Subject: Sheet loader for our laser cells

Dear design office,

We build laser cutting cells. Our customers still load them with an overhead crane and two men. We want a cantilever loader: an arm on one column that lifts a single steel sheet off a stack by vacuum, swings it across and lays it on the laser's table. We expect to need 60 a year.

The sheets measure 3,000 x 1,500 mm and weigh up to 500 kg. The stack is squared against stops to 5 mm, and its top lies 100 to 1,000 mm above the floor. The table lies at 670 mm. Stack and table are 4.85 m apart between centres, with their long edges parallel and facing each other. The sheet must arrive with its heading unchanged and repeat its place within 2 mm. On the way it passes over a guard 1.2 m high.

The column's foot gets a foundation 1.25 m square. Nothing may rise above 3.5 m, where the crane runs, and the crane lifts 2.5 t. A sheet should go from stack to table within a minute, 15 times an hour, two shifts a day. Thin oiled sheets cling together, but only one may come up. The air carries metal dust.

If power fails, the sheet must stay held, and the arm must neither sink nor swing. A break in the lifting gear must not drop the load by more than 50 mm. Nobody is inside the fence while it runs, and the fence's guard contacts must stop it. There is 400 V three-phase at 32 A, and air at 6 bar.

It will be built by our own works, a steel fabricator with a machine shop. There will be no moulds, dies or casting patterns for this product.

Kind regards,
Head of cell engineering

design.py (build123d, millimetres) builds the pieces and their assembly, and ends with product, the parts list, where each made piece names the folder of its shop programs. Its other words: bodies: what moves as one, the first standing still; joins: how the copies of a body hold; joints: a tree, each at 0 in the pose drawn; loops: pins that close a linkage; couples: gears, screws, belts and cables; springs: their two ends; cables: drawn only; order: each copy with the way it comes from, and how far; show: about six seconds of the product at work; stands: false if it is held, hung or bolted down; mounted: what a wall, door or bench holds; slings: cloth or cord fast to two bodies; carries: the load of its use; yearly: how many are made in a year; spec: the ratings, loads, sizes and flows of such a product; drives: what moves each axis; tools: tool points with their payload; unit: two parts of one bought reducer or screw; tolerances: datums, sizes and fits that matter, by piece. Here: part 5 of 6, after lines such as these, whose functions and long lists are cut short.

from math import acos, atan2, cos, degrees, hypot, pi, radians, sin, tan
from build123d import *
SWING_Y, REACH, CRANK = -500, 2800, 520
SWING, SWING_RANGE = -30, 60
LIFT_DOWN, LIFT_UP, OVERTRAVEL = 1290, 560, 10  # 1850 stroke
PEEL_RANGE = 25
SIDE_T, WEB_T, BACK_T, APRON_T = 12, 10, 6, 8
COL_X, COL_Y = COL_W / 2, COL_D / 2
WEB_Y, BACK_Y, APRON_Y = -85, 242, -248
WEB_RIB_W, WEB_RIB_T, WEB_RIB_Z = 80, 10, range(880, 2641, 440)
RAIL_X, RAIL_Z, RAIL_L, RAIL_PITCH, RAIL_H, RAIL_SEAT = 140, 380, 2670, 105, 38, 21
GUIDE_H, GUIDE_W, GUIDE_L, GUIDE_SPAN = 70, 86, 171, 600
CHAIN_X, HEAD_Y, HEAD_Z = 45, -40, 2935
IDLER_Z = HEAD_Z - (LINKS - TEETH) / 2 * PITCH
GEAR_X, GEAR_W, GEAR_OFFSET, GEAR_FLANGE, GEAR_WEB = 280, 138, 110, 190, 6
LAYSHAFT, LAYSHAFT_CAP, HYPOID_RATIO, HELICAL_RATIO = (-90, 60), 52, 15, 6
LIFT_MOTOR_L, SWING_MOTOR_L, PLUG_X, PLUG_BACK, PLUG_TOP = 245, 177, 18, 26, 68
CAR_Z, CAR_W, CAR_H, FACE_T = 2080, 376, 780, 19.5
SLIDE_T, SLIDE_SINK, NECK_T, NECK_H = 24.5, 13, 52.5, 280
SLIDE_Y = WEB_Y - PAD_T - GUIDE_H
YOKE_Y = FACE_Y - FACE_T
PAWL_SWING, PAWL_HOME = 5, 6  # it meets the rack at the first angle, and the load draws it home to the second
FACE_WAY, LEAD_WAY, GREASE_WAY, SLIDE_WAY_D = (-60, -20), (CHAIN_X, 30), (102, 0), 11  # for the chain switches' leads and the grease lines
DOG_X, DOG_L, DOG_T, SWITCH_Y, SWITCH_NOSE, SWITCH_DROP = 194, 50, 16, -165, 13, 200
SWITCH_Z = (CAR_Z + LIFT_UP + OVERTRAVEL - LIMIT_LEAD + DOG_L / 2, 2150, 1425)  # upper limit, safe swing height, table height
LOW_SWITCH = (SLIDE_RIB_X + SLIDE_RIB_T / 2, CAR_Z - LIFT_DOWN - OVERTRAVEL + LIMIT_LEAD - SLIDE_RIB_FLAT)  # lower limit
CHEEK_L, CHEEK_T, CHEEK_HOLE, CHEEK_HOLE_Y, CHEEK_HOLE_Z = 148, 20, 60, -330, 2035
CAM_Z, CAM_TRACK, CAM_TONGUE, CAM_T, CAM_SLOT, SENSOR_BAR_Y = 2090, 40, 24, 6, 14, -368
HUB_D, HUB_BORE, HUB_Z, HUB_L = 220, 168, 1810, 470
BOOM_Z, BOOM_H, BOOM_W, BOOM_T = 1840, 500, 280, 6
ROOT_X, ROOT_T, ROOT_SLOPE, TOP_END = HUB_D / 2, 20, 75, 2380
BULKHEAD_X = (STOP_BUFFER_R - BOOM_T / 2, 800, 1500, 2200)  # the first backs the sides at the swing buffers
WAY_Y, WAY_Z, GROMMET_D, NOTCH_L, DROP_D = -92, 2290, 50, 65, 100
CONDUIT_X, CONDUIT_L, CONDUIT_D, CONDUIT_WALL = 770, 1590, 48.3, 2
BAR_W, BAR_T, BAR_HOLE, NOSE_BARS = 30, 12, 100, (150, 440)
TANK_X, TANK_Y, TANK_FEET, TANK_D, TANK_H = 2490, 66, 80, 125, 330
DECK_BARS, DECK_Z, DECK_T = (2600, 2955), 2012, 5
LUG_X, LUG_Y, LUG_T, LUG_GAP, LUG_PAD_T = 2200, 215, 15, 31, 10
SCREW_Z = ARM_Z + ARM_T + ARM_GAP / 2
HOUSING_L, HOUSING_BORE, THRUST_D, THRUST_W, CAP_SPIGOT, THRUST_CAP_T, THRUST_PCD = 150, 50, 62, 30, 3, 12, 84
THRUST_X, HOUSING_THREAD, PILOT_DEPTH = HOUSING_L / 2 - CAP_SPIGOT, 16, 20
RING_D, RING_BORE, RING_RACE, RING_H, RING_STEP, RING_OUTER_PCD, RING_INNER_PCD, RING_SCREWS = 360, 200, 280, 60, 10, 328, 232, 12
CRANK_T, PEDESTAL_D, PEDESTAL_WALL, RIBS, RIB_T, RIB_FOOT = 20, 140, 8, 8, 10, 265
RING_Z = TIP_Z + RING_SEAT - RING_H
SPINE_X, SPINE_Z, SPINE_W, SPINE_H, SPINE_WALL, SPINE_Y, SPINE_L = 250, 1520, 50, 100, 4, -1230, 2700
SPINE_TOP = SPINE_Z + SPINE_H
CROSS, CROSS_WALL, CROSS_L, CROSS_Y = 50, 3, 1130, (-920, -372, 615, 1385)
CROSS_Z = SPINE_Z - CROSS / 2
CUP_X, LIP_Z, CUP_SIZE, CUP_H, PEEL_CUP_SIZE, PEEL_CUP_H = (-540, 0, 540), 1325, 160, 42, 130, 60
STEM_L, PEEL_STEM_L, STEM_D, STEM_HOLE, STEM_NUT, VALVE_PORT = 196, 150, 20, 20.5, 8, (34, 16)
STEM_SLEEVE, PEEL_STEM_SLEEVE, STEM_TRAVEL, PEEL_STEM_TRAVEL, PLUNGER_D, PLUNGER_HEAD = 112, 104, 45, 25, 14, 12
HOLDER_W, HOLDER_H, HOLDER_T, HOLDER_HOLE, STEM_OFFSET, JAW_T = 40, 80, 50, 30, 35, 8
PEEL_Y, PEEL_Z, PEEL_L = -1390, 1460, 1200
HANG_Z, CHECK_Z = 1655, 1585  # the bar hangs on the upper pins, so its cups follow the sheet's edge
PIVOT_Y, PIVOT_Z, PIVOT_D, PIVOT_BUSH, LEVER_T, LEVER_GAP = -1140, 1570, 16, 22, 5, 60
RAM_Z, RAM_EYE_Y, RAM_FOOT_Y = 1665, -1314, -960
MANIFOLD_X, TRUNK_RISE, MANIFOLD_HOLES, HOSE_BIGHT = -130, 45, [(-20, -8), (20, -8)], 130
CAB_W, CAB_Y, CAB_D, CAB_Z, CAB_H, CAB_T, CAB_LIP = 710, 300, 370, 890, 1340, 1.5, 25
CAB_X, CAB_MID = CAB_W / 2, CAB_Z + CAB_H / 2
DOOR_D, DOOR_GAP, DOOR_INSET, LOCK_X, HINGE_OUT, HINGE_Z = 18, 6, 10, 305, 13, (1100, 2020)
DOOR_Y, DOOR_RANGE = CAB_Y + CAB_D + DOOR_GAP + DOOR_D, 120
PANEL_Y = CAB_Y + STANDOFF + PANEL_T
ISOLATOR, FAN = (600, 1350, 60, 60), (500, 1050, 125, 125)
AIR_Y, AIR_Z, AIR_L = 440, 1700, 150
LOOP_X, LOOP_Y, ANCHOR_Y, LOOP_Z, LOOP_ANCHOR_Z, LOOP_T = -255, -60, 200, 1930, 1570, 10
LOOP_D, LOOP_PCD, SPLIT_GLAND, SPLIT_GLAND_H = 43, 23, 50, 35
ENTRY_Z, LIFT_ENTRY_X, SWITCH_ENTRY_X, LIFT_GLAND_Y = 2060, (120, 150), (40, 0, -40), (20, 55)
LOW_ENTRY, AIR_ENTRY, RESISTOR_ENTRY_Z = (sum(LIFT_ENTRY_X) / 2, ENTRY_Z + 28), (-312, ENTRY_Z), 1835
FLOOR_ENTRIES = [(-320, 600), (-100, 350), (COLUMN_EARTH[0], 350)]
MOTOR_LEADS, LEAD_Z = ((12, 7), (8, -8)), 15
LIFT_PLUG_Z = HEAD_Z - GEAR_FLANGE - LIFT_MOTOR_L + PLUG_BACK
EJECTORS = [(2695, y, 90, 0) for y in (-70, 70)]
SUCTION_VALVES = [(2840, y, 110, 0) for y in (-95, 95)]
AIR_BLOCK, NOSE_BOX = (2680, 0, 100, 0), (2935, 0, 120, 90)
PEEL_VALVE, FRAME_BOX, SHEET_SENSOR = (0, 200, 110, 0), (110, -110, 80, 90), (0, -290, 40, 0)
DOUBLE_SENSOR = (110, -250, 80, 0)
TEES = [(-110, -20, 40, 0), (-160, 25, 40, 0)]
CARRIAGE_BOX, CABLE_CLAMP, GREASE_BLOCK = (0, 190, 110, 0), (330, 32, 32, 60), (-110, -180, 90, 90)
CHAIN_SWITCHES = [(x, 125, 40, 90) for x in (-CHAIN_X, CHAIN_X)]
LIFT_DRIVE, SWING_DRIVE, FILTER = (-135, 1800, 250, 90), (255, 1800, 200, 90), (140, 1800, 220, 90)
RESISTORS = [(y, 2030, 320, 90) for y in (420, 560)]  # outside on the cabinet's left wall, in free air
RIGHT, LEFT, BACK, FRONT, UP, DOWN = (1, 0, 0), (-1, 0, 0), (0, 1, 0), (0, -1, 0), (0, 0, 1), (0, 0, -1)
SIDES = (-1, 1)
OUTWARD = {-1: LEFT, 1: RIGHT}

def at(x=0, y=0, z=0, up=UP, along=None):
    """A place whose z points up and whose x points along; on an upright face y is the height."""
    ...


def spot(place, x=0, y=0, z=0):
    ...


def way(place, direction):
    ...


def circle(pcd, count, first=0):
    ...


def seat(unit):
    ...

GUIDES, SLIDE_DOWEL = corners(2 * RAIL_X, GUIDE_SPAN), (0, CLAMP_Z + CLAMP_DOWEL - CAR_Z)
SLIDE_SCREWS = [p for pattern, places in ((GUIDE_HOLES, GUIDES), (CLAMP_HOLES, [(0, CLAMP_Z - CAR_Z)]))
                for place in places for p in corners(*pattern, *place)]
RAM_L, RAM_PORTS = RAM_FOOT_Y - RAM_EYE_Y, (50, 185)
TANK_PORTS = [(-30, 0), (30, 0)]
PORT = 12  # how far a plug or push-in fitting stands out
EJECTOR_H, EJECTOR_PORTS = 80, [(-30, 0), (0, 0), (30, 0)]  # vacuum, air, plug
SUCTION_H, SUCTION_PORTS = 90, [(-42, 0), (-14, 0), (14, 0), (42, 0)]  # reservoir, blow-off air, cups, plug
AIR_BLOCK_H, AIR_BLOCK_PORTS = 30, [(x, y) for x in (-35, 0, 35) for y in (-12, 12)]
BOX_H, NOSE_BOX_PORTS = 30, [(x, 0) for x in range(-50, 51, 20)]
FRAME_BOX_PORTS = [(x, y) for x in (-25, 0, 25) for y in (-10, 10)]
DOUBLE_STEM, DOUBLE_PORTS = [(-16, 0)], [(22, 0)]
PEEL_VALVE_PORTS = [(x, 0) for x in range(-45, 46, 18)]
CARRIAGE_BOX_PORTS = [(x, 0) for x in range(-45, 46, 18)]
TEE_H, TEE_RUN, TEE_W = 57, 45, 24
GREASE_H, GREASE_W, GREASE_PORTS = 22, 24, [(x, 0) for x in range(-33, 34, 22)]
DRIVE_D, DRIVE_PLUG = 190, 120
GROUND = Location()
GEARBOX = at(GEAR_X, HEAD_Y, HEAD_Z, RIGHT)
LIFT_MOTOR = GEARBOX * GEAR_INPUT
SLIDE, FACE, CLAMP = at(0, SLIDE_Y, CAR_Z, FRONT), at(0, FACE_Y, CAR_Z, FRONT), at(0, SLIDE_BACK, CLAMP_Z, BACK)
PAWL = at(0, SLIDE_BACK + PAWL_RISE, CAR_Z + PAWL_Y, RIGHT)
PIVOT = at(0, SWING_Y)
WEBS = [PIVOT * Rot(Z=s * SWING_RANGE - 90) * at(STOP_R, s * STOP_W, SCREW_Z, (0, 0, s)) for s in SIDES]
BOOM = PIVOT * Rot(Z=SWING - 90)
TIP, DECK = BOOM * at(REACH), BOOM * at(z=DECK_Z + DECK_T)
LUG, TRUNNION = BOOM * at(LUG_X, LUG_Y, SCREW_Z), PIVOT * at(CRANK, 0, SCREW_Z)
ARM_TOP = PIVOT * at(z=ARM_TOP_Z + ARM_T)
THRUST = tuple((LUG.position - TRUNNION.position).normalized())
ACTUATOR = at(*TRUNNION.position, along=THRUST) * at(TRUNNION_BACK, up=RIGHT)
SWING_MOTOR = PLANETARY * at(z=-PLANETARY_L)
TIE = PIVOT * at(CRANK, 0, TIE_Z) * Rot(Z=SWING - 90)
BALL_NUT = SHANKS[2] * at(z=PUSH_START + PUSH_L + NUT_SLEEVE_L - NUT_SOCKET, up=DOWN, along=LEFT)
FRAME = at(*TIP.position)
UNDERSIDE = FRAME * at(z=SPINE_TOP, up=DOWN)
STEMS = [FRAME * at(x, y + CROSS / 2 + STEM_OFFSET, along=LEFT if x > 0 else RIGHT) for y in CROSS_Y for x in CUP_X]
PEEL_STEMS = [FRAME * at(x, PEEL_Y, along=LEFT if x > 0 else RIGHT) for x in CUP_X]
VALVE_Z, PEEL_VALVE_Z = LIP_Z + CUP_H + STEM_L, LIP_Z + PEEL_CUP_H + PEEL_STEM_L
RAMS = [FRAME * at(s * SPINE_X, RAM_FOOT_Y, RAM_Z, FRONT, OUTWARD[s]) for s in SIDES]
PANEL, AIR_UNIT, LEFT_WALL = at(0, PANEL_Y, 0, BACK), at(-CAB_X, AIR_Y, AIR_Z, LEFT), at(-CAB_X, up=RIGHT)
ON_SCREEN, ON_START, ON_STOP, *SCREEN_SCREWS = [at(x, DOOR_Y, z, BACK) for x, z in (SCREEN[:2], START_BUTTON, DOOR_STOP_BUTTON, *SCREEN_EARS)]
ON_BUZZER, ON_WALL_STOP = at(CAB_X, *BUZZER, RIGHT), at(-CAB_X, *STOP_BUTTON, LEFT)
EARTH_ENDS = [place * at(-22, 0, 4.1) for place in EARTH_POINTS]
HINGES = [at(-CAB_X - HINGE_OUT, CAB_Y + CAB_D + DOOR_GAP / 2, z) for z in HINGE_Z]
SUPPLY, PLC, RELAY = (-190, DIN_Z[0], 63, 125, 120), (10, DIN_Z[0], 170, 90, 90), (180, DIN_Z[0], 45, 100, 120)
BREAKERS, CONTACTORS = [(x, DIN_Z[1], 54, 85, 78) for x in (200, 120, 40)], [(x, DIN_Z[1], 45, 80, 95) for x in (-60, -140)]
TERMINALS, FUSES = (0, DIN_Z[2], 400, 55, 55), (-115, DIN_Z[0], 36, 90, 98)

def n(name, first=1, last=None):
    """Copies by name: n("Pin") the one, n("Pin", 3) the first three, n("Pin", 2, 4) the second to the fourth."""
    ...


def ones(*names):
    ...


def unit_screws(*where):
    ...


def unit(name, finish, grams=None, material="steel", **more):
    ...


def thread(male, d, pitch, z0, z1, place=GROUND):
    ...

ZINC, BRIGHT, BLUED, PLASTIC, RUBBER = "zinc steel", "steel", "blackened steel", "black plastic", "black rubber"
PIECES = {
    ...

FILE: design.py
    "Cable clamp": unit("split twin cable clamp for 12 and 8", PLASTIC, material="PA6"),
    "Cable gland": unit("cable gland M20 x 1.5", PLASTIC, material="PA6", threads=[thread(True, 20, 1.5, 0, -10)]),
    "Gland nut": unit("gland lock nut M20 x 1.5", PLASTIC, material="PA6", threads=[thread(False, 20, 1.5, 0, 5)]),
    "Split gland": unit("split cable gland M50 x 1.5 with five-way strain relief and a socket for the round energy chain 43", PLASTIC, material="PA6",
          threads=[thread(True, SPLIT_GLAND, 1.5, 0, -20)]),
    "Split gland nut": unit("split gland lock nut M50 x 1.5", PLASTIC, material="PA6", threads=[thread(False, SPLIT_GLAND, 1.5, 0, 7)]),
    "Conduit bush": unit("push-in end bush for tube 48.3 x 2", PLASTIC, material="LDPE"),
    "Cheek grommet": unit("grommet for a hole of 60 in 20 plate", RUBBER, material="rubber"),
    "Deck grommet": unit("grommet for a hole of 100 in 5 plate", RUBBER, material="rubber"),
    "Frame grommet": unit("grommet for a hole of 100 in 15 plate", RUBBER, material="rubber"),
    "Edge trim": unit("self-adhesive edge protection strip for 6 plate, 160 long", RUBBER, material="rubber"),
    "Door gasket": unit("self-adhesive EPDM foam tape 15 x 9", "black foam", material="foam"),
    "Rivet nut": unit("flush blind rivet nut M5", ZINC, threads=[thread(False, 5, 0.8, 0, 11)]),
    "Grommet": unit("grommet for a hole of 50 in 6 plate", RUBBER, material="rubber"),
}


# Weldments: each copy, the way it comes from, and what it is MIG-welded to
# Rail pads and rack are welded all along, in back steps from the middle outward
# The yoke ribs are welded through from above; their bevels are left off

SIDE_PLATES, BOOM_SIDES = ones("Left side", "Right side"), n("Boom side", 2)
WEB_RIBS, BULKHEADS = n("Web rib", len(WEB_RIB_Z)), n("Boom bulkhead", len(BULKHEAD_X))
OUT, IN, PORT_SIDE, NEAR_SIDE = (way(BOOM, d) for d in (RIGHT, LEFT, FRONT, BACK))
PULL = way(ACTUATOR, DOWN)
WELDMENTS = {
    "column": [
        ("Column web-1", None, []),
        *[(pad, FRONT, ["Column web-1"]) for pad in n("Rail pad", 2)],
        ("Cap bar-1", BACK, ["Column web-1"]), ("Catch rack-1", BACK, ["Column web-1"]),
        *[(rib, BACK, ones("Column web", "Catch rack")) for rib in WEB_RIBS],
        ("Left side-1", LEFT, ["Column web-1", "Rail pad-1", *WEB_RIBS]), ("Right side-1", RIGHT, ["Column web-1", "Rail pad-2", *WEB_RIBS]),
        ("Base plate-1", DOWN, ["Column web-1", *SIDE_PLATES]),
        *[(fork, BACK, ["Base plate-1"]) for fork in n("Axle fork", 2)],
        ("Buffer ledge-1", FRONT, SIDE_PLATES),
        *[(cleat, FRONT, ["Base plate-1", side]) for cleat, side in zip(n("Apron cleat", 2), SIDE_PLATES)],
        ("Torque pin-1", RIGHT, ["Right side-1"]), ("Column back-1", BACK, ["Base plate-1", *SIDE_PLATES]),
        ("Cap bar-2", UP, ["Column back-1"]),
        *[(gusset, UP, ["Base plate-1", SIDE_PLATES[k]]) for gusset, k in zip(n("Gusset", 8), (1, 1, 0, 0, 1, 0, 0, 1))],
        ("Shelf-1", RIGHT, ["Right side-1"]), *[(gusset, DOWN, ["Right side-1", "Shelf-1"]) for gusset in n("Shelf gusset", 2)],
        *[(hanger, BACK, SIDE_PLATES) for hanger in n("Cabinet hanger", 2)],
        *[(insert, BACK, [hanger]) for insert, hanger in zip(n("Tube boss", 17, 20), n("Cabinet hanger", 2) * 2)],
        ("Bearing pad-1", LEFT, ["Left side-1"]), ("Bearing pad-2", RIGHT, ["Right side-1"]), ("Loop anchor-1", LEFT, ["Left side-1"])],
    "cap": [("Column cap-1", None, []), ("Lintel-1", DOWN, ["Column cap-1"])],
    "slide": [("Slide plate-1", None, []), ("Neck-1", FRONT, ["Slide plate-1"]),
              *[(copy, BACK, ["Slide plate-1"]) for copy in (*n("Slide rib", 2), *n("Catch lug", 2), "Switch dog-1")]],
    "yoke": [
        ("Face plate-1", None, []),
        *[(bracket, FRONT, ["Face plate-1"]) for bracket in ones("Lower bracket", "Upper bracket")],
        *[(cheek, FRONT, ones("Face plate", "Lower bracket", "Upper bracket")) for cheek in n("Yoke cheek", 2)],
        *[(f"Bracket rib-{k}", FRONT, ones("Face plate", "Lower bracket" if k < 3 else "Upper bracket")) for k in (1, 2, 3, 4)],
        *[(rib, FRONT, n("Yoke cheek", 2)) for rib in n("Yoke rib", 2)],
        ("Sensor bar-1", FRONT, n("Yoke cheek", 2)),
        ("Arm web-1", LEFT, ["Yoke cheek-1"]), ("Arm web-2", RIGHT, ["Yoke cheek-2"]),
        *[(plate, RIGHT, ["Yoke cheek-2", "Arm web-2"]) for plate in n("Arm plate", 2)],
        ("Arm end-1", RIGHT, n("Arm plate", 2)), ("Loop bracket-1", LEFT, ones("Yoke cheek", "Arm web"))],
    "pivot cover": [("Pivot cover-1", None, []), ("Pivot cover top-1", UP, ["Pivot cover-1"])],
    "boom": [
        ("Boom bottom-1", None, []), ("Tip plate-1", OUT, ["Boom bottom-1"]),
        *[(copy, UP, ["Boom bottom-1"]) for copy in ("Root plate-1", *BULKHEADS, *n("Boom bar", 2))], ("Boom conduit-1", OUT, BULKHEADS[1:]),
        *[(side, start, ones("Boom bottom", "Tip plate", "Root plate") + BULKHEADS) for side, start in zip(BOOM_SIDES, (PORT_SIDE, NEAR_SIDE))],
        *[(bar, UP, BOOM_SIDES) for bar in n("Boom bar", 3, 6)],
        ("Boom top-1", UP, [*BOOM_SIDES, "Root plate-1"]), ("Boom hub-1", IN, ["Root plate-1"]),
        *[(f"Hub collar-{k}", PORT_SIDE if k < 3 else NEAR_SIDE, ones("Boom hub", "Root plate")) for k in (1, 2, 3, 4)],
        ("Hub cheek-1", PORT_SIDE, ones("Boom hub", "Root plate") + n("Hub collar", 2)),
        ("Hub cheek-2", NEAR_SIDE, ones("Boom hub", "Root plate") + n("Hub collar", 3, 4)),
        ("Lug pad-1", NEAR_SIDE, ["Boom side-2"]), *[(lug, NEAR_SIDE, ["Lug pad-1"]) for lug in n("Boom lug", 2)]],
    "hood": [("Hood roof-1", None, []), ("Hood side-1", PORT_SIDE, ["Hood roof-1"]), ("Hood side-2", NEAR_SIDE, ["Hood roof-1"])],
    "push tube": [("Push tube-1", None, []), ("Push tube end-1", THRUST, ["Push tube-1"]), ("Nut sleeve-1", PULL, ["Push tube-1"])],
    "tie rod": [("Tie rod-1", None, []), ("Tie rod insert-1", IN, ["Tie rod-1"]), ("Tie rod insert-2", OUT, ["Tie rod-1"])],

    "pedestal": [
        ("Frame plate-1", None, []), ("Pedestal tube-1", UP, ["Frame plate-1"]),
        *[(rib, UP, ones("Frame plate", "Pedestal tube")) for rib in n("Pedestal rib", RIBS)],
        ("Crank plate-1", UP, ["Pedestal tube-1", *n("Pedestal rib", RIBS)]), ("Crank rib-1", RIGHT, ["Crank plate-1"])],
    "left spine": [("Spine-1", None, []), ("Cylinder lug-1", UP, ["Spine-1"])],
    "right spine": [("Spine-2", None, []), ("Cylinder lug-2", UP, ["Spine-2"])],
    **{f"cross arm {k}": [(f"Cross arm-{k}", None, []), *[(insert, UP, [f"Cross arm-{k}"]) for insert in n("Tube boss", 4 * k - 3, 4 * k)]] for k in (1, 2, 3, 4)},
    "peel bar": [("Peel bar-1", None, []), *[(post, UP, ["Peel bar-1"]) for post in n("Peel post", 2)]],
    "cabinet": [("Cabinet shell-1", None, []), ("Cabinet roof-1", UP, ["Cabinet shell-1"]), ("Cabinet floor-1", DOWN, ["Cabinet shell-1"]),
                ("Cabinet sill-1", BACK, ["Cabinet floor-1"]), ("Cabinet sill-2", BACK, ["Cabinet roof-1"]),  # and butt-welded to the lips at their ends
                *[(half, LEFT, ["Cabinet shell-1"]) for half in n("Hinge pin half", 2)]],
    "door": [("Cabinet door-1", None, []), *[(half, LEFT, ["Cabinet door-1"]) for half in n("Hinge socket half", 2)]],
}


def welded(*names):
    return [copy for name in names for copy, _, _ in WELDMENTS[name]]


def pairs(kind, first, second):
    return [[a, b, kind] for a, b in zip(first, second * len(first) if len(second) == 1 else second)]


JOINS = [
    *[[copy, other, "weld"] for steps in WELDMENTS.values() for copy, _, others in steps for other in others],
    *pairs("glue", ones("Lower bellows", "Upper bellows"), ["Neck-1"]),  # self-adhesive hook-and-loop strips, which part for service
    *pairs("press", n("Idler bearing outer ring", 2), n("Idler sprocket", 2)),
    *pairs("press", n("Yoke dowel", 4), ["Neck-1"]),
    *pairs("press", ones("Clamp dowel", "Chain feeler"), ones("Slide plate", "Fall catch")),
    *pairs("press", n("Swing bearing outer ring", 2) + n("Hub seal", 2), ["Boom hub-1"]),
    *pairs("press", n("Trunnion bush", 2), ["Screw housing-1"]),
    ["Screw seal-1", "Thrust cap-1", "press"], ["Torque bush-1", "Torque arm-1", "press"],
    *pairs("press", n("Conduit bush", 2), ["Boom conduit-1"]),
    *pairs("clamp", ones("Ball screw", "Planetary output"), ["Coupling-1"]),
    *pairs("press", n("Spine cap", 4) + n("Peel bush", 4), n("Spine", 2) * 4),
    *pairs("press", n("Tube cap", 14), [tube for tube in ("Peel bar-1", *n("Cross arm", 4), *n("Cabinet hanger", 2)) for _ in SIDES]),
    *pairs("press", n("Post cap", 2) + n("Peel bush", 5, 8), n("Peel post", 2) * 3),
    *pairs("snap", n("Circlip", 2), n("Idler sprocket", 2)),
    *pairs("snap", n("E-clip", 10) + n("Hinge clip", 2), n("Peel pin", 10) + n("Hinge pin half", 2)),
    *pairs("snap", n("Grommet", 2), ones("Column back", "Boom bulkhead")),
    *pairs("snap", n("Cheek grommet", 3) + ones("Deck grommet", "Frame grommet"), n("Yoke cheek", 2) + ones("Face plate", "Valve deck", "Frame plate")),
    *pairs("glue", ones("Edge trim", "Door gasket"), ones("Boom top", "Cabinet shell")),
    *pairs("crimp", n("Rivet nut", 10), [tube for tube in ("Peel bar-1", *n("Cross arm", 4)) for _ in SIDES]),  # upset behind the wall
    *pairs("press", [*n("Standoff", 6), *n("Clinch nut", 8), "Earth stud-1"], ["Cabinet shell-1"]),
    *pairs("press", [*n("Clinch nut", 9, 10), "Earth stud-2"], ["Cabinet door-1"]),
    *pairs("clamp", ones("Filter fan", "Outlet vent"), ["Cabinet shell-1"]),  # their own spring clips snap behind the wall
    *pairs("snap", ones("Power supply", "Fuse module", "PLC", "Safety relay"), ["DIN rail-1"]),
    *pairs("snap", [*n("Circuit breaker", 2), "Control circuit breaker-1", *n("Contactor", 2)], ["DIN rail-2"]),
    ["Terminal strip-1", "DIN rail-3", "snap"],
]

BODIES = {
    "column": welded("column"),
    "carriage": [*welded("slide", "yoke", "pivot cover"), *n("Guide block", 4), *n("Push screw", 8), *n("Cheek grommet", 3),
                 "Pin cap-6", "Pin cap bolt with thread lock-4", "Earth lock washer-5", "Earth lug-5", "Earth screw-3",
                 *ones("Clamp dowel", "Catch pin", "Catch spring"), *n("Chain keeper screw", 2), *n("Slide screw", len(SLIDE_SCREWS)), *n("Yoke screw", 8),
                 *n("Yoke dowel", 4), *n("Swing buffer", 2), *n("Cover screw", 4), *n("Kingpin screw", 2), *n("Swing bearing cone", 2),
                 *n("Seal sleeve", 2), *n("Trunnion screw", 8), *unit_screws("yoke", "slide"), "Split gland-3", "Split gland nut-3", "Proximity switch-4",
                 *ones("Slow-down switch", "Cable clamp", "Grease block"), *n("Cable clamp screw", 2), *n("Slack chain switch", 2), *n("Grease nipple", 5, 8),
                 *ones("Chain clamp", "Chain keeper", "Carriage junction box", "Kingpin", "Kingpin lock nut", "Kingpin keeper",
                       "Anchor pin", "Trunnion pin", "Rod end ball", "Pin cap", "Pin cap bolt with thread lock")],
    "boom": [*welded("boom", "hood"), *n("Swing bearing outer ring", 2), *n("Hub seal", 2), *n("Swing cam", 2), *n("Cam screw with thread lock", 4),
             *n("Hood screw", 8), *n("Nose screw", 4), *n("Inner ring screw", RING_SCREWS), *n("Deck screw with thread lock", 8), *n("Ejector", 2),
             *n("Vacuum valve", 2), *n("Vacuum reservoir", 2), *n("Eye washer", 2), *n("Grease nipple", 2), *n("Conduit bush", 2), *n("Hand hole screw", 6),
             *unit_screws("deck"), "Grommet-2", "Rod end ball-3", "Pin cap-2", "Pin cap bolt with thread lock-2",
             *ones("Edge trim", "Deck grommet", "Hand hole cover", "Nose cover", "Lug pin", "Slewing bearing inner ring",
                   "Valve deck", "Air distributor", "Boom junction box")],
    "frame": [*welded("pedestal", "left spine", "right spine"), *n("Outer ring screw", RING_SCREWS), *n("Spine cap", 4), *n("Spine saddle", 4),
              *n("Saddle bolt with thread lock", 16), *n("Cross arm", 4), *n("Tube cap", 3, 10), *n("Arm strap", 8), *n("Strap bolt", 16), *n("Tube boss", 16),
              *n("Rivet nut", 3, 10), "Frame grommet-1", "Grease nipple-4",
              *n("Stem holder", 12), *n("Holder plate", 12), *n("Holder screw", 24), *n("Level compensator", 12), *n("Stem nut", 24),
              *n("Vacuum tee", 2), *n("Manifold", 2, 5), *n("Manifold screw", 3, 10), *n("Peel bush", 4),
              *n("Peel pin", 5, 6), *n("E-clip", 5, 6), *unit_screws("frame"), *n("Pin cap", 4, 5), "Rod end ball-2",
              *ones("Slewing bearing outer ring", "Crank pin", "Crank bolt", "Crank nut", "Peel valve", "Frame junction box", "Sheet sensor",
                    "Double sheet sensor")],
    "peel bar": [*welded("peel bar"), *n("Post cap", 2), *n("Tube cap", 2), *n("Peel bush", 5, 8), *n("Rivet nut", 2),
                 *n("Short level compensator", 3), *n("Stem nut", 25, 30), *n("Peel pin", 9, 10), *n("E-clip", 9, 10), "Manifold-1", *n("Manifold screw", 2)],
    **{f"cup {k}": [f"Compensator plunger-{k}", f"Suction cup-{k}", f"Shut-off valve-{k}"] for k in range(1, 13)},
    **{f"cup {k + 12}": [f"Short compensator plunger-{k}", f"Bellows suction cup-{k}", f"Shut-off valve-{k + 12}"] for k in (1, 2, 3)},
    **{f"levers {k}": [f"Peel lever-{k}", f"Peel lever-{k + 2}", *[f"{name}-{k + j}" for name in ("Peel pin", "E-clip") for j in (0, 2, 6)]] for k in (1, 2)},
    "head shaft": [*ones("Head shaft", "Sprocket key", "Gearbox key", "Gearbox output", "Shaft end bolt with thread lock"), *n("Sprocket", 2), *n("Set screw", 2),
                   *n("Head bearing insert", 2), *n("Bearing set screw", 4)],
    "layshaft": ["Gearbox layshaft-1"],
    "lift rotor": ones("Lift motor rotor", "Gearbox input"),
    "tie rod": [*welded("tie rod"), *n("Rod end", 2), *n("Rod end lock nut", 2)],
    "screw housing": [*ones("Screw housing", "Planetary housing", "Swing motor stator", "Thrust bearing outer ring", "Thrust cap", "Screw seal"),
                      *n("Blanking plug", 2), *n("Trunnion bush", 2), *n("Swing motor screw", 4), *n("Thrust cap screw", 4)],
    "swing rotor": ones("Swing motor rotor", "Planetary input"),
    "ball screw": [*ones("Ball screw", "Planetary output", "Coupling", "Thrust bearing inner ring", "Screw lock nut", "Screw guide"),
          "Pin cap-3", "Pin cap bolt with thread lock-3"],
    "push tube": [*welded("push tube"), "Ball nut-1", "Grease nipple-3", "Rod end-3", "Rod end lock nut-3", *ones("Rod end set screw", "Nut set screw")],
    "door": [*welded("door"), *ones("Lock body", "Touch screen", "Start button"), "Emergency stop button-2", *n("Panel nut", 3), *n("Clinch nut", 9, 10),
             *unit_screws("door"), "Earth stud-2", "Earth lock washer-2", "Earth lug-2", "Earth nut-2"],
    "lock": ["Lock cam-1"],
    "pawl": ones("Fall catch", "Chain feeler"),
    **{f"idler {k}": [f"Idler sprocket-{k}", f"Idler bearing outer ring-{k}", f"Circlip-{k}"] for k in (1, 2)},
    **{f"barrel {k}": [f"Cylinder barrel-{k}"] for k in (1, 2)},
    **{f"piston {k}": [f"Cylinder rod-{k}"] for k in (1, 2)},
}


# Joints

def joint(name, kind, on, moves, place, span=None, **more):
    return {"name": name, "type": kind, "on": on, "moves": moves, "at": spot(place), "axis": way(place, UP), **({"range": span} if span else {}), **more}


def loop(first, second, place):
    return {"between": [first, second], "at": spot(place), "axis": way(place, UP)}


def actuator(swing):
    """Length and heading of the swing actuator at that angle of the boom."""
    line = (PIVOT * Rot(Z=swing - 90) * at(LUG_X, LUG_Y, SCREW_Z)).position - TRUNNION.position
    return Vector(line.length, degrees(atan2(line.Y, line.X)))


SWING_SPAN = [-SWING_RANGE - SWING, SWING_RANGE - SWING]
LONGEST, SHORTEST = (actuator(s * SWING_RANGE) - actuator(SWING) for s in SIDES)
JOINTS = [
    joint("lift", "slide", "column", "carriage", at(0, SLIDE_Y + GUIDE_H - RAIL_SEAT, CAR_Z), [-LIFT_DOWN, LIFT_UP]),
    joint("swing", "hinge", "carriage", "boom", PIVOT * at(z=HUB_Z + HUB_L / 2), SWING_SPAN),
    joint("swivel", "hinge", "boom", "frame", TIP * at(z=RING_Z + RING_H / 2), [-a for a in SWING_SPAN[::-1]]),
    joint("peel", "hinge", "frame", "levers 1", FRAME * at(-SPINE_X, PIVOT_Y, PIVOT_Z, LEFT), [0, PEEL_RANGE]),
    joint("second levers", "hinge", "frame", "levers 2", FRAME * at(SPINE_X, PIVOT_Y, PIVOT_Z, LEFT), [0, PEEL_RANGE]),
    joint("tilt", "hinge", "levers 1", "peel bar", FRAME * at(-SPINE_X, PEEL_Y, HANG_Z, RIGHT), [0, PEEL_RANGE], holds_by="load"),
    joint("head shaft", "hinge", "column", "head shaft", at(0, HEAD_Y, HEAD_Z, RIGHT)),
    joint("fall catch", "hinge", "carriage", "pawl", PAWL, [0, PAWL_SWING], holds_by="load"),
    joint("layshaft", "hinge", "column", "layshaft", GEARBOX * at(*LAYSHAFT, GEAR_W / 2)),
    joint("lift rotor", "hinge", "column", "lift rotor", LIFT_MOTOR),
    *[joint(f"idler {k}", "hinge", "column", f"idler {k}", at(s * CHAIN_X, HEAD_Y, IDLER_Z, RIGHT)) for k, s in enumerate(SIDES, 1)],
    joint("tie rod", "hinge", "carriage", "tie rod", TIE, SWING_SPAN),
    joint("trunnion", "hinge", "carriage", "screw housing", TRUNNION, [LONGEST.Y, SHORTEST.Y]),
    joint("ball screw", "hinge", "screw housing", "ball screw", ACTUATOR * at(z=THRUST_X - THRUST_W / 2)),
    joint("swing rotor", "hinge", "screw housing", "swing rotor", SWING_MOTOR),
    joint("push tube", "slide", "screw housing", "push tube", at(*BALL_NUT.position, THRUST, UP), [SHORTEST.X, LONGEST.X]),
    *[joint(f"barrel {k}", "hinge", "frame", f"barrel {k}", at(*ram.position, LEFT), [0, 12.5]) for k, ram in enumerate(RAMS, 1)],
    *[joint(f"piston {k}", "slide", f"barrel {k}", f"piston {k}", ram * at(z=200), [-50, 0]) for k, ram in enumerate(RAMS, 1)],
    *[joint(f"cup {k}", "slide", body, f"cup {k}", stem * at(z=z), [0, travel], holds_by="load")
      for body, stems, first, z, travel in (("frame", STEMS, 1, CROSS_Z, STEM_TRAVEL), ("peel bar", PEEL_STEMS, 13, PEEL_Z, PEEL_STEM_TRAVEL))
      for k, stem in enumerate(stems, first)],
    joint("door", "hinge", "column", "door", HINGES[0], [0, DOOR_RANGE], after={"lock": 90}),
    joint("lock", "hinge", "door", "lock", at(LOCK_X, DOOR_Y, CAB_MID, BACK), [0, 90]),
]


# Cables and hoses
# Ties and clips between the glands are left out

def cable(d, finish, *legs):
    """A run through corners, each leg (body, place, corners) in its place's axes; bends have a radius of four diameters or the corner's own."""
    path = [(body, Vector(spot(place, *p[:3])), p[3] if len(p) > 3 else 4 * d) for body, place, points in legs for p in points]
    runs = [b[1] - a[1] for a, b in zip(path, path[1:])]
    room = [run.length * (0.98 if k in (0, len(runs) - 1) else 0.49) for k, run in enumerate(runs)]
    through = [(*path[0][:2], runs[0])]
    for k, (body, corner, radius) in enumerate(path[1:-1]):
        a, b = runs[k].normalized(), runs[k + 1].normalized()
        lead = min(max(radius * tan(radians(a.get_angle(b)) / 2), d), room[k], room[k + 1])
        through += [(body, corner - a * lead, a), (body, corner + b * lead, b)]
    through.append((*path[-1][:2], runs[-1]))
    return {"d": d, "finish": finish, "through": [[body, tuple(p), tuple(heading.normalized())] for body, p, heading in through]}


def port(unit, ports, k, height):
    return spot(seat(unit), *ports[k], height + PORT)


def over(point, z):
    return (*point[:2], z)


def jumper(d, finish, body, place, a, b, z):
    return cable(d, finish, (body, place, [a, over(a, z), over(b, z), b]))


def hanging(dx=0, dy=0):
    """The legs of a line in the lift's energy chain, dx and dy off its middle: down from the column's gland, and up into the carriage's."""
    x, radius, mouth = LOOP_X + dx, (ANCHOR_Y - LOOP_Y) / 2 + dy, LOOP_ANCHOR_Z - SPLIT_GLAND_H
    low = mouth - LIFT_UP / 2 - OVERTRAVEL - radius  # the bight moves half as far as the carriage that it is drawn on
    return [("column", GROUND, [(x, ANCHOR_Y + dy, mouth)]),
            ("carriage", GROUND, [(x, ANCHOR_Y + dy, low, radius), (x, LOOP_Y - dy, low, radius), (x, LOOP_Y - dy, LOOP_Z - SPLIT_GLAND_H)])]


def lift_line(lane, top, y, z):
    """The legs from that height on the column through the energy chain, and forward to y, z before the cheek's hole."""
    dx, dy = lane
    return [("column", GROUND, [(LOOP_X + dx, ANCHOR_Y + dy, top)]), *hanging(dx, dy), ("carriage", GROUND, [(LOOP_X + dx, LOOP_Y - dy, z), (LOOP_X + dx, y, z)])]


def through_boom(y):
    """The corners of a line from the boom's root to the conduit's far end; the swing draws on its bight under the hand hole."""
    return [(220, y, WAY_Z), (335, y, WAY_Z), (530, y, WAY_Z - 280, 100), (725, y, WAY_Z), (TOP_END + 20, y, WAY_Z)]


def branches(row, z, stem_y, valve_z, travel, body, first):
    """The three hoses from a manifold to its cups' valves. Each hangs in a bight that rises with its cup."""
    y, low, top, high, out = row + CROSS / 2 + STEM_OFFSET, z + 8, z + TRUNK_RISE, valve_z + VALVE_PORT[1], CUP_X[2] - VALVE_PORT[0]
    side, clear = stem_y + 60, SPINE_X + SPINE_W
    runs = [([(MANIFOLD_X - 44, y, low), (-clear, y, low)], (50 - out, y, low), -out),
            ([(MANIFOLD_X + 44, y, top), (MANIFOLD_X + 68, y, top), (-10, side, top)], (HOSE_BIGHT, side, top), VALVE_PORT[0]),
            ([(MANIFOLD_X + 44, y, low), (-70, y, low), (-35, y + 24, low), (35, y + 24, low), (110, y - 20, low), (clear, y - 20, low)], (out - 50, y - 20, low), out)]
    return [cable(8, RED, (body, FRAME, fixed), (f"cup {k}", FRAME, [over(bight, bight[2] - travel / 2), (bight[0], stem_y, high), (end, stem_y, high)]))
            for k, (fixed, bight, end) in enumerate(runs, first)]


def trunk(circuit, row):
    """The hose from a circuit's tee to a cross arm's manifold; it keeps above the manifold that it passes."""
    x, y, z = TEES[circuit][0], -TEES[circuit][1], SPINE_TOP - TEE_RUN
    s = 1 if CROSS_Y[row] > y else -1
    end = CROSS_Y[row] + (TRUNK_IN if s > 0 else TRUNK_OUT)
    return cable(12, RED, ("frame", FRAME, [(x, y + s * (TEE_W / 2 + PORT), z), (x, end - s * 150, z), (MANIFOLD_X, end - s * 30, TRUNK_Z), (MANIFOLD_X, end, TRUNK_Z)]))


def to_carriage_box(k):
    x = CARRIAGE_BOX_PORTS[k][0]
    return "carriage", GROUND, [(x, BOX_Y - 24, BOX_Z - 45), (x, BOX_Y - 24, BOX_Z), (x, BOX_Y, BOX_Z)]


def grease_line(k):
    """From the greasing block through face plate, neck and slide to the inner end of a guide block."""
    (gx, gy), x = GUIDES[k], FACE_WAY[0] - 20 + 6 * k
    sx, sy, y, level, neck = gx / abs(gx), gy / abs(gy), FACE_WAY[1] - 8, FACE_T + 12, -NECK_T / 2 - 9 + 6 * k
    start, way_in = GREASE_BLOCK[1] - GREASE_PORTS[k][0], (sx * GREASE_WAY[0], 2.5 * sy)
    return cable(4, "white plastic", ("carriage", FACE, [(GREASE_BLOCK[0] + GREASE_W / 2, start, level), (x, start, level), (x, y, level), (x, y, neck), (*way_in, neck)]),
                 ("carriage", SLIDE, [(*way_in, -18), (gx, sy * 150, -18), (gx, gy - sy * GUIDE_L / 2, -18)]))


def door_lead(d, start, k, end, z):
    """A lead from the back of a control along the door, and down a bight beside the hinges to the switchgear."""
    x, y, low = 70 - CAB_X + 12 * k, DOOR_Y - 65, HINGE_Z[0] + 100 + 12 * k
    return cable(d, LEAD, ("door", GROUND, [start, (start[0], y, start[2]), (x, y, start[2] + 20 * k), (x, DOOR_Y - 12, start[2] - 120)]),
                 ("column", GROUND, [(x, y, low)]), ("column", PANEL, [(-x, low, z), (end[0], low, z), over(end, z), end]))


def beside(terminal, step=14):
    return terminal[0], terminal[1] + step, terminal[2]


def front(unit, x=0, y=0):
    return unit[0] + x, unit[1] + y, unit[4]


LEAD, BLUE, RED, EARTH = "black rubber", "blue plastic", "#8c1810 plastic", "green plastic"
LOW, HIGH, PLUG_Y, PLC_TOP = CHEEK_HOLE_Z - 15, CHEEK_HOLE_Z + 15, PANEL_Y + DRIVE_PLUG, PLC[1] + PLC[3] / 2
LIFT_TOP, SWING_TOP = (unit[1] + unit[2] / 2 + PORT for unit in (LIFT_DRIVE, SWING_DRIVE))
LIFT_FRONT, SWING_FRONT = ([(unit[0], unit[1] + y, DRIVE_D + PORT) for y in (-60, 0, 60)] for unit in (LIFT_DRIVE, SWING_DRIVE))
BOX_Y, BOX_Z = YOKE_Y - BOX_H - PORT, CAR_Z + CARRIAGE_BOX[1]
TANK = [[(TANK_X + x, s * TANK_Y, BOOM_Z + BOOM_T + BAR_T + TANK_H + PORT - DECK_Z - DECK_T) for x, _ in TANK_PORTS] for s in SIDES]
EARTH_LANE, ENCODER_LANE, AIR_LANE, SIGNAL_LANE, POWER_LANE = circle(LOOP_PCD, 5, 90)
AIR = [port(AIR_BLOCK, AIR_BLOCK_PORTS, k, AIR_BLOCK_H) for k in range(6)]
SOCKETS = [port(NOSE_BOX, NOSE_BOX_PORTS, k, BOX_H) for k in range(6)]
EJECTOR = [[port(unit, EJECTOR_PORTS, k, EJECTOR_H) for k in range(3)] for unit in EJECTORS]
VALVE = [[port(unit, SUCTION_PORTS, k, SUCTION_H) for k in range(4)] for unit in SUCTION_VALVES]
PEEL = [port(PEEL_VALVE, PEEL_VALVE_PORTS, k, BOX_H) for k in range(6)]
FRAME_SOCKETS = [port(FRAME_BOX, FRAME_BOX_PORTS, k, BOX_H) for k in range(6)]
TRUNK_Z, TRUNK_IN, TRUNK_OUT = CROSS_Z + TRUNK_RISE, CROSS / 2 - PORT, CROSS / 2 + HOLDER_T + PORT


def drop(start, z, x, y, bottom):
    """The legs of a line from the valve deck down through the slewing ring, free to twist over their length."""
    return [("boom", DECK, [start, over(start, z), (REACH + x, y, z)]), ("frame", TIP, [(x, y, bottom)])]


# Supply rails
#   400 V 3~, 12 A: mains cable, main switch 32 A, breaker, filter, breaker, two contactors in series, both amplifiers.
#   24 V, 10 A: own breaker and power supply, and four fuses of 3 A: PLC with touch screen, valves (0.7 A) and sensors; safety relay and fan;
#   lift amplifier with its brake (1 A); swing amplifier with its brake (1 A).
#   Earth, 6 mm2: the mains cable's core, by the main switch's earth terminal, to the terminal strip; from there to cabinet, door and column,
#   and column to carriage. Boom and frame carry 24 V only.
#   Air, 6 bar: service unit, hose 12, distributor; ejectors, blow-off and peel valve.
#   Vacuum, two circuits that share nothing: each has its ejector with check valve, reservoir, valve and vacuum switch. The first serves cross arms
#   1 and 3, the second the peel bar and cross arms 2 and 4. Each has cups on both sides of the sheet's middle, and alone holds 1.5 times its weight.
# Loads
#   Lift motor (9 A, 27 A peak) and brake: lift amplifier, 3 phases and earth of 1.5 mm2, brake pair of 0.75; encoder: the same amplifier, own screened cable.
#   Swing motor (6 A, 18 A peak) and brake: swing amplifier, 3 phases and earth of 1.5 mm2, brake pair of 0.75; encoder likewise; both through the energy chain.
#   Braking resistors, each with its cut-out: one on each amplifier's chopper. Lowering returns 2.3 kW, and stopping the swing 1.6 kJ.
#   Lift limit and reference switches: PLC inputs, a cable each. Air pressure switch: PLC input. Vacuum alarm: PLC output, on either vacuum switch.
#   Swing limit switch, slack chain switches, ejectors, vacuum valves and switches, peel valve, reed switches, sheet and double-sheet sensor: PLC, by the multicore
#   and three junction boxes. One slack chain stops the lift.
#   Slow-down switch: by the multicore and the safety relay's cable to the swing amplifier's safe input. Past it the boom may run outward at
#   12 degrees a second (150 J, which a buffer takes); if it is faster, the brake stops it within 25 degrees.
#   Both stop buttons and the cell's guards: safety relay, which drops torque-off, both contactors, both brakes and the supply of the peel valve's
#   outputs, so that the cylinders are vented. The vacuum valves stay as they are.
CABLES = [
    *[cable(d, LEAD, ("column", LIFT_MOTOR, [(s * PLUG_X, PLUG_TOP, PLUG_BACK - LIFT_MOTOR_L), (s * PLUG_X, y - HEAD_Y + GEAR_OFFSET, PLUG_BACK - LIFT_MOTOR_L)]),
            ("column", GROUND, [(x, y, LIFT_PLUG_Z), (x, y, ENTRY_Z), (x, PLUG_Y, ENTRY_Z), (x, PLUG_Y, LIFT_TOP)]))
      for d, s, x, y in zip((12, 8), SIDES, LIFT_ENTRY_X, LIFT_GLAND_Y)],
    *[cable(6, LEAD, ("column", at(z=z - SWITCH_DROP),
          [(COL_X + 45, SWITCH_Y, SWITCH_DROP - 20), (COL_X + 45, SWITCH_Y, SWITCH_DROP - 45), (COL_X + 4, SWITCH_Y, 60), (COL_X + 4, SWITCH_Y, 0),
                                                        (COL_X + 4, COL_Y + 22, 0), (150, COL_Y + 22, 0), (100, BACK_Y + 4, 0), (x, BACK_Y + 4, 0)]),
            ("column", GROUND, [(x, BACK_Y + 4, ENTRY_Z), (x, PANEL_Y + 40, ENTRY_Z), (x, PANEL_Y + 40, PLC_TOP)]))
      for x, z in zip(SWITCH_ENTRY_X, SWITCH_Z)],
    cable(6, LEAD, ("column", GROUND, [(LOW_SWITCH[0], WEB_Y + WEB_T + 45, LOW_SWITCH[1] + 20),
          (LOW_SWITCH[0], WEB_Y + WEB_T + 45, LOW_SWITCH[1] + 60), (LOW_ENTRY[0], 100, LOW_SWITCH[1] + 200),
                                       (LOW_ENTRY[0], 100, ENTRY_Z + 12), (LOW_ENTRY[0], BACK_Y, ENTRY_Z + 12),
                                       (LOW_ENTRY[0], CAB_Y - 32, LOW_ENTRY[1]), (LOW_ENTRY[0], PANEL_Y + 40, LOW_ENTRY[1]),
                                       (70, PANEL_Y + 40, LOW_ENTRY[1]), (70, PANEL_Y + 40, PLC_TOP)])),
    cable(LOOP_D, PLASTIC, *hanging()),
    *[cable(d, LEAD, ("column", GROUND, [(LOOP_X - s * 19, PLUG_Y, SWING_TOP), (LOOP_X + lane[0], PLUG_Y, ENTRY_Z - lane[1])]),
            *lift_line(lane, ENTRY_Z - lane[1], CHEEK_HOLE_Y - s * 10, LOW),
            ("carriage", GROUND, [(229 - s * 6, CHEEK_HOLE_Y - s * 10, LOW)]), ("carriage", ARM_TOP * seat(CABLE_CLAMP), [(x, y, LEAD_Z) for y in (50, -45)]),
            ("carriage", GROUND, [(CRANK, SWING_Y - 35 - s * 15, SCREW_Z + 130, 60)]),
            ("screw housing", SWING_MOTOR, [(s * PLUG_X, y, PLUG_BACK - SWING_MOTOR_L) for y in (130, PLUG_TOP)]))
      for (d, x), s, lane in zip(MOTOR_LEADS, SIDES, (POWER_LANE, ENCODER_LANE))],
    cable(10, LEAD, ("column", GROUND, [(-75, PANEL_Y + 40, PLC_TOP), *[(x, PANEL_Y + 40, ENTRY_Z - SIGNAL_LANE[1]) for x in (-75, LOOP_X + SIGNAL_LANE[0])]]),
          *lift_line(SIGNAL_LANE, ENTRY_Z - SIGNAL_LANE[1], CHEEK_HOLE_Y + 10, HIGH),
          ("carriage", GROUND, [(-115, CHEEK_HOLE_Y + 10, HIGH), (-125, BOX_Y - 42, BOX_Z), (-45, BOX_Y - 42, BOX_Z), (-45, BOX_Y, BOX_Z)])),
    cable(5, LEAD, ("carriage", GROUND, [(0, SENSOR_BAR_Y + 45, CAM_Z + CAM_TRACK + z) for z in (20, 50)]), to_carriage_box(3)),
    cable(5, LEAD, ("carriage", GROUND, [(x, SENSOR_BAR_Y + 45, CAM_Z) for x in (20, 55)]), to_carriage_box(4)),
    *[cable(5, LEAD, ("carriage", SLIDE, [(x, y - length / 2, -24), (x, LEAD_WAY[1], -24)]),
            ("carriage", FACE, [(x, LEAD_WAY[1], -NECK_T / 2), *[(FACE_WAY[0] + 12 * k - 12, FACE_WAY[1] + 10, z) for z in (-NECK_T / 2, FACE_T + 26)]]), to_carriage_box(k))
      for k, (x, y, length, _) in enumerate(CHAIN_SWITCHES, 1)],
    *[grease_line(k) for k in range(4)],
    cable(10, LEAD, ("carriage", GROUND, [(45, BOX_Y, BOX_Z), (45, BOX_Y - 30, BOX_Z)]), ("carriage", BOOM, [(-85, WAY_Y + 9, WAY_Z)]),
          ("boom", BOOM, [*through_boom(WAY_Y + 9), (REACH - 60, WAY_Y + 9, WAY_Z + 40)]), ("boom", DECK, [over(SOCKETS[2], 120), SOCKETS[2]])),
    cable(12, BLUE, ("column", AIR_UNIT, [(AIR_L / 2 + 3, 16, 45), (AIR_Y - ANCHOR_Y - AIR_LANE[1], 16, 45)]), *lift_line(AIR_LANE, AIR_Z + 16, CHEEK_HOLE_Y - 10, HIGH),
          ("carriage", GROUND, [(-75, CHEEK_HOLE_Y - 10, HIGH), (-75, CHEEK_HOLE_Y - 10, WAY_Z + 10)]), ("carriage", BOOM, [(-10, WAY_Y - 9, WAY_Z)]),
          ("boom", BOOM, through_boom(WAY_Y - 9)), ("boom", DECK, [(TANK_X - 40, AIR[0][1], 210), over(AIR[0], 210), AIR[0]])),
    cable(6, LEAD, ("column", AIR_UNIT, [(-50, 85, 45), (-50, 112, 45), *[(AIR_Y - CAB_Y + 50, y, 45) for y in (112, ENTRY_Z - AIR_Z)]]),
          ("column", GROUND, [(AIR_ENTRY[0], CAB_Y - 50, ENTRY_Z), (AIR_ENTRY[0], PANEL_Y + 60, ENTRY_Z),
                (-58, PANEL_Y + 60, ENTRY_Z - 80), (-58, PANEL_Y + 60, PLC_TOP)])),
    *[cable(6, LEAD, ("column", LEFT_WALL, [(y, z - length / 2, -50), (y, RESISTOR_ENTRY_Z, -50), (y, RESISTOR_ENTRY_Z, 38)]),
            ("column", PANEL, [*[(x, end[1], 228) for x in (*via, end[0])], end]))
      for (y, z, length, _), via, end in zip(RESISTORS, ([CAB_X - 38], []), (beside(SWING_FRONT[0]), LIFT_FRONT[2]))],
    cable(16, BLUE, ("column", AIR_UNIT, [(-AIR_L / 2 - 3, 16, 45), (-AIR_L, 16, 45), (-AIR_L, 8 - AIR_Z, 45), (-3 * AIR_L, 8 - AIR_Z, 45)])),
    cable(12, LEAD, ("column", GROUND, [(FLOOR_ENTRIES[0][0], 930, 6), (*FLOOR_ENTRIES[0], 6), (*FLOOR_ENTRIES[0], ISOLATOR[1] - ISOLATOR[3] / 2)])),
    cable(10, LEAD, ("column", GROUND, [(FLOOR_ENTRIES[1][0], 930, 5), (FLOOR_ENTRIES[1][0], 640, 5),
          (*FLOOR_ENTRIES[1], 300), (*FLOOR_ENTRIES[1], TERMINALS[1] - TERMINALS[3] / 2)])),
    cable(10, LEAD, ("column", GROUND, [(70 - CAB_X, *ISOLATOR[:2])]),
          ("column", PANEL, [(BREAKERS[0][0], ISOLATOR[1], ISOLATOR[0] - PANEL_Y), over(front(BREAKERS[0], 0, -12), 130), front(BREAKERS[0], 0, -12)])),
    *[jumper(d, finish, "column", PANEL, a, b, z) for d, finish, a, b, z in (
        (10, LEAD, front(BREAKERS[0], -15, 12), (FILTER[0] - 20, FILTER[1] + 90, 90), 200), (10, LEAD, (FILTER[0], FILTER[1] - 90, 90), front(BREAKERS[1], 0, 12), 165),
        (8, LEAD, front(BREAKERS[1], -15, 12), front(BREAKERS[2], 0, 12), 115), (10, LEAD, front(BREAKERS[1], 0, -12), front(CONTACTORS[0], 0, -16), 200),
        (8, LEAD, front(CONTACTORS[0], 0, 12), front(CONTACTORS[1], 0, -12), 135), (10, LEAD, front(CONTACTORS[1], -10, 12), LIFT_FRONT[0], 250),
        (8, LEAD, front(CONTACTORS[1], 10, 12), SWING_FRONT[0], 265), (6, LEAD, front(BREAKERS[2], 0, -12), front(SUPPLY, 0, -12), 170),
        (6, LEAD, front(SUPPLY, 0, 12), front(FUSES, 0, -12), 155),
        (6, LEAD, front(FUSES, 0, 12), front(PLC, -70, 12), 135), (5, LEAD, front(RELAY), beside(LIFT_FRONT[2]), 300),
        (5, LEAD, front(PLC, 70, 12), front(RELAY, -10, 12), 145), (5, LEAD, front(RELAY, -10, -12), front(CONTACTORS[0], 14, 18), 180),
        (5, LEAD, front(CONTACTORS[0], -14), front(CONTACTORS[1], 14), 120), (6, LEAD, front(PLC, -30, 12), LIFT_FRONT[1], 235),
        (6, LEAD, beside(LIFT_FRONT[1]), SWING_FRONT[1], 280), (5, LEAD, front(RELAY, 10, 12), SWING_FRONT[2], 240),
        (8, LEAD, front(PLC, -20, -12), front(TERMINALS, -10), 225), (5, LEAD, front(TERMINALS, 90), front(RELAY, 0, -17), 250),
        (5, LEAD, front(FUSES, 12, -6), front(RELAY, -16), 160), (5, LEAD, front(FUSES, -12, -6), front(TERMINALS, -115), 190),
        (5, LEAD, front(FUSES, -12, 6), beside(LIFT_FRONT[1], -14), 270), (5, LEAD, front(FUSES, 12, 6), beside(SWING_FRONT[1], -14), 255),
        (5, LEAD, front(RELAY, 0, 17), front(PLC, 70, -12), 175))],
    cable(6, EARTH, ("column", GROUND, [(55 - CAB_X, ISOLATOR[0], ISOLATOR[1] - z) for z in (ISOLATOR[3] / 2, 190)]),
          ("column", PANEL, [over(front(TERMINALS, 170, 12), 130), front(TERMINALS, 170, 12)])),
    cable(6, EARTH, ("column", EARTH_ENDS[0], [(0, 0, 0), (-60, 0, 0), (-60, 0, 105)]),
          ("column", PANEL, [over(front(TERMINALS, 185), 88), front(TERMINALS, 185)])),
    cable(6, EARTH, ("door", EARTH_ENDS[1], [(0, 0, 0), (-50, 0, 0), (-110, 0, 45)]),
          ("column", PANEL, [(200, 950, 280), (120, 950, 130), over(front(TERMINALS, 120), 130), front(TERMINALS, 120)])),
    cable(6, EARTH, ("column", EARTH_ENDS[2], [(0, 0, 0), (-80, 0, 0)]),
          ("column", GROUND, [(*FLOOR_ENTRIES[2], 802), (*FLOOR_ENTRIES[2], TERMINALS[1] - TERMINALS[3] / 2)])),
    cable(6, EARTH, ("column", EARTH_ENDS[3], [(0, 0, 0), (-20, 0, 0)]), ("column", GROUND, [(LOOP_X, ANCHOR_Y + EARTH_LANE[1], LOOP_ANCHOR_Z + 50)]),
          *hanging(*EARTH_LANE), ("carriage", GROUND, [(LOOP_X, LOOP_Y - y, LOOP_Z + 50) for y in (EARTH_LANE[1], 60)]),
          ("carriage", EARTH_ENDS[4], [(-15, 0, 0), (0, 0, 0)])),
    *[cable(d, LEAD, ("column", GROUND, [start]), ("column", PANEL, [(x, start[2], start[1] - PANEL_Y), over(end, z), end])) for d, start, x, end, z in (
        (5, spot(ON_BUZZER, z=-45), -100, front(PLC, -60, -12), 170), (5, spot(ON_WALL_STOP, z=-45), 240, front(RELAY, 10, -12), 190),
        (5, (70 - CAB_X, FAN[0], FAN[1] + 56), 200, front(TERMINALS, 150), 170))],
    door_lead(6, spot(ON_SCREEN, z=-40), 0, front(PLC, 20, 12), 215), door_lead(5, spot(ON_START, z=-45), 1, front(PLC, 45, -12), 215),
    door_lead(5, spot(ON_STOP, z=-45), 2, front(RELAY, 16), 225),
    *[jumper(d, finish, "boom", DECK, a, b, z) for k in (0, 1) for d, finish, a, b, z in (
        (12, RED, EJECTOR[k][0], TANK[k][1], 236), (12, RED, TANK[k][0], VALVE[k][0], 256), (8, BLUE, AIR[2 - k], EJECTOR[k][1], 130),
        (8, BLUE, AIR[4 + k], VALVE[k][1], 150), (4, LEAD, SOCKETS[1 + 3 * k], EJECTOR[k][2], 118), (4, LEAD, SOCKETS[5 * k], VALVE[k][3], 125))],
    *[cable(12, RED, *drop(VALVE[k][2], 175, 0, y, SPINE_TOP - z), ("frame", UNDERSIDE * seat(TEES[k]), [(0, 0, z), (0, 0, TEE_H + PORT)]))
      for k, (y, z) in enumerate(((-20, 130), (20, 160)))],
    cable(8, BLUE, *drop(AIR[3], 165, -22, 0, SPINE_TOP - 105), ("frame", UNDERSIDE, [over(PEEL[2], 105), PEEL[2]])),
    cable(8, LEAD, *drop(SOCKETS[3], 100, 22, 0, SPINE_TOP - 120), ("frame", UNDERSIDE, [over(FRAME_SOCKETS[3], 120), FRAME_SOCKETS[3]])),
    *[trunk(row % 2, row) for row in range(4)],
    cable(12, RED, ("frame", FRAME, [(MANIFOLD_X, CROSS_Y[1] + TRUNK_IN, TRUNK_Z), (MANIFOLD_X, CROSS_Y[1] - 30, TRUNK_Z),
          *[(TEES[1][0], y, SPINE_TOP - TEE_RUN) for y in (CROSS_Y[1] - 150, CROSS_Y[0] - 60)], (MANIFOLD_X + 130, PIVOT_Y, PIVOT_Z, 120)]),
          ("peel bar", FRAME, [(MANIFOLD_X, PEEL_Y + TRUNK_OUT + y, PEEL_Z + TRUNK_RISE) for y in (40, 0)])),
    *[hose for k, y in enumerate(CROSS_Y) for hose in branches(y, CROSS_Z, y + CROSS / 2 + STEM_OFFSET, VALVE_Z, STEM_TRAVEL, "frame", 3 * k + 1)],
    *branches(PEEL_Y, PEEL_Z, PEEL_Y, PEEL_VALVE_Z, PEEL_STEM_TRAVEL, "peel bar", 13),
    *[cable(8, BLUE, ("frame", UNDERSIDE, [start]),
            ("frame", UNDERSIDE * at(z=10 * j), [over(start, 96), (s * 165, start[1], 96), (s * 213, 320, 62), (s * 213, 800, 62), (s * 188, 880, 58)]),
            (f"barrel {k + 1}", RAMS[k], [(x, -s * y, RAM_PORTS[j]) for x, y in ((-62, 103 + 10 * j), (-80, 0), (-50, 0))]))
      for k, s in enumerate(SIDES) for j, start in enumerate(PEEL[::-s][:2])],
    jumper(4, LEAD, "frame", UNDERSIDE, FRAME_SOCKETS[5], PEEL[3], 65),
    jumper(4, LEAD, "frame", UNDERSIDE, FRAME_SOCKETS[1], port(SHEET_SENSOR, [(10, 0)], 0, BOX_H), 65),
    jumper(4, LEAD, "frame", UNDERSIDE, FRAME_SOCKETS[0], port(DOUBLE_SENSOR, DOUBLE_PORTS, 0, BOX_H), 65),

    cable(4, LEAD, ("frame", UNDERSIDE, [FRAME_SOCKETS[4], over(FRAME_SOCKETS[4], 62), (SPINE_X - 35, 100, 30), (SPINE_X - 35, 900, 30),
          (SPINE_X - 45, 90 - RAM_FOOT_Y, 30)]), ("barrel 2", RAMS[1], [(-55, 0, 90), (-38, 0, 90)])),
]


# Order of assembly

def put(copies, start=None, travel=150, **more):
    return {"put": [copies] if isinstance(copies, str) else copies, **({"from": start, "travel": travel} if start else {}), **more}


def group(name, *steps):
    return {"group": name, "steps": list(steps)}


def weldment(name):
    return group(f"{name} weldment", *[put(copy, start, CONDUIT_L if copy == "Boom conduit-1" else 500) for copy, start, _ in WELDMENTS[name]])


def both_ends(copies, travel=150, ways=(LEFT, RIGHT)):
    half = len(copies) // 2
    return [put(copies[:half], ways[0], travel), put(copies[half:], ways[1], travel)]


def earthing(k, fastener, start, travel=60):
    return [put(copy, start, travel) for copy in (f"Earth lock washer-{k}", f"Earth lug-{k}", fastener)]


def scaled(direction, length):
    return tuple(Vector(direction) * length)


ORDER = [
    *[weldment(name) for name in WELDMENTS],
    *[group(f"idler {k}", put(f"Idler sprocket-{k}"), put([f"Idler bearing inner ring-{k}", f"Idler bearing outer ring-{k}"], OUTWARD[-s], 40),
            put(f"Circlip-{k}", OUTWARD[-s], 40)) for k, s in enumerate(SIDES, 1)],
    group("take-up", put("Idler axle-1"), *both_ends(["@idler 1", "@idler 2"]), *both_ends(n("Axle spacer", 2))),
    group("pawl", put("Fall catch-1"), put("Chain feeler-1", RIGHT)),
    group("slide", put("@slide weldment"), put([*ones("Clamp dowel", "Catch spring"), *n("Slack chain switch", 2)], BACK), put(unit_screws("slide"), BACK),
          put("@pawl", BACK), put("Catch pin-1", RIGHT, 250), put("Pin cap-6", LEFT, 200), put("Pin cap bolt with thread lock-4", LEFT, 200),
          put([*n("Guide block", 4), "Chain clamp-1"], BACK), put(n("Slide screw", len(SLIDE_SCREWS)), FRONT),
          *[put(n("Push screw", k, k + 3), path=[(-s * 35, 0, 0), (0, 150, 0)]) for k, s in zip((1, 5), SIDES)],
          put("Chain keeper-1", BACK), put(n("Chain keeper screw", 2), BACK), put(n("Yoke dowel", 4), FRONT)),
    group("keyed shaft", put("Head shaft-1"), put("Sprocket key-1", FRONT)),
    group("cap", put("@cap weldment"), put(n("Lift buffer", 3, 4), DOWN)),
    group("torque arm", put("Torque arm-1"), put("Torque bush-1", RIGHT)),
    group("gearbox", put(ones("Gearbox housing", "Gearbox bearing cap", "Gearbox output", "Gearbox layshaft", "Gearbox input")),
          put("@torque arm", LEFT), put(n("Gearbox screw", 2), RIGHT, 200)),
    group("yoke", put("@yoke weldment"), put("Cheek grommet-3", BACK),
          *[put(switch, path=[(0, 24, 0), (0, 0, 110 - z), (0, -300, 0)]) for switch, z in (("Slow-down switch-1", 0), ("Proximity switch-4", CAM_TRACK))],
          put(ones("Carriage junction box", "Grease block"), FRONT, 400), put([*unit_screws("yoke"), *n("Grease nipple", 5, 8)], FRONT, 400),
          *[put(f"Swing buffer-{k}", way(web, FRONT), 60) for k, web in enumerate(WEBS, 1)],
          put("Split gland-3", DOWN), put("Split gland nut-3", UP), *both_ends(n("Cheek grommet", 2)), *earthing(5, "Earth screw-3", UP),
          put("Cable clamp-1", UP), put(n("Cable clamp screw", 2), UP)),
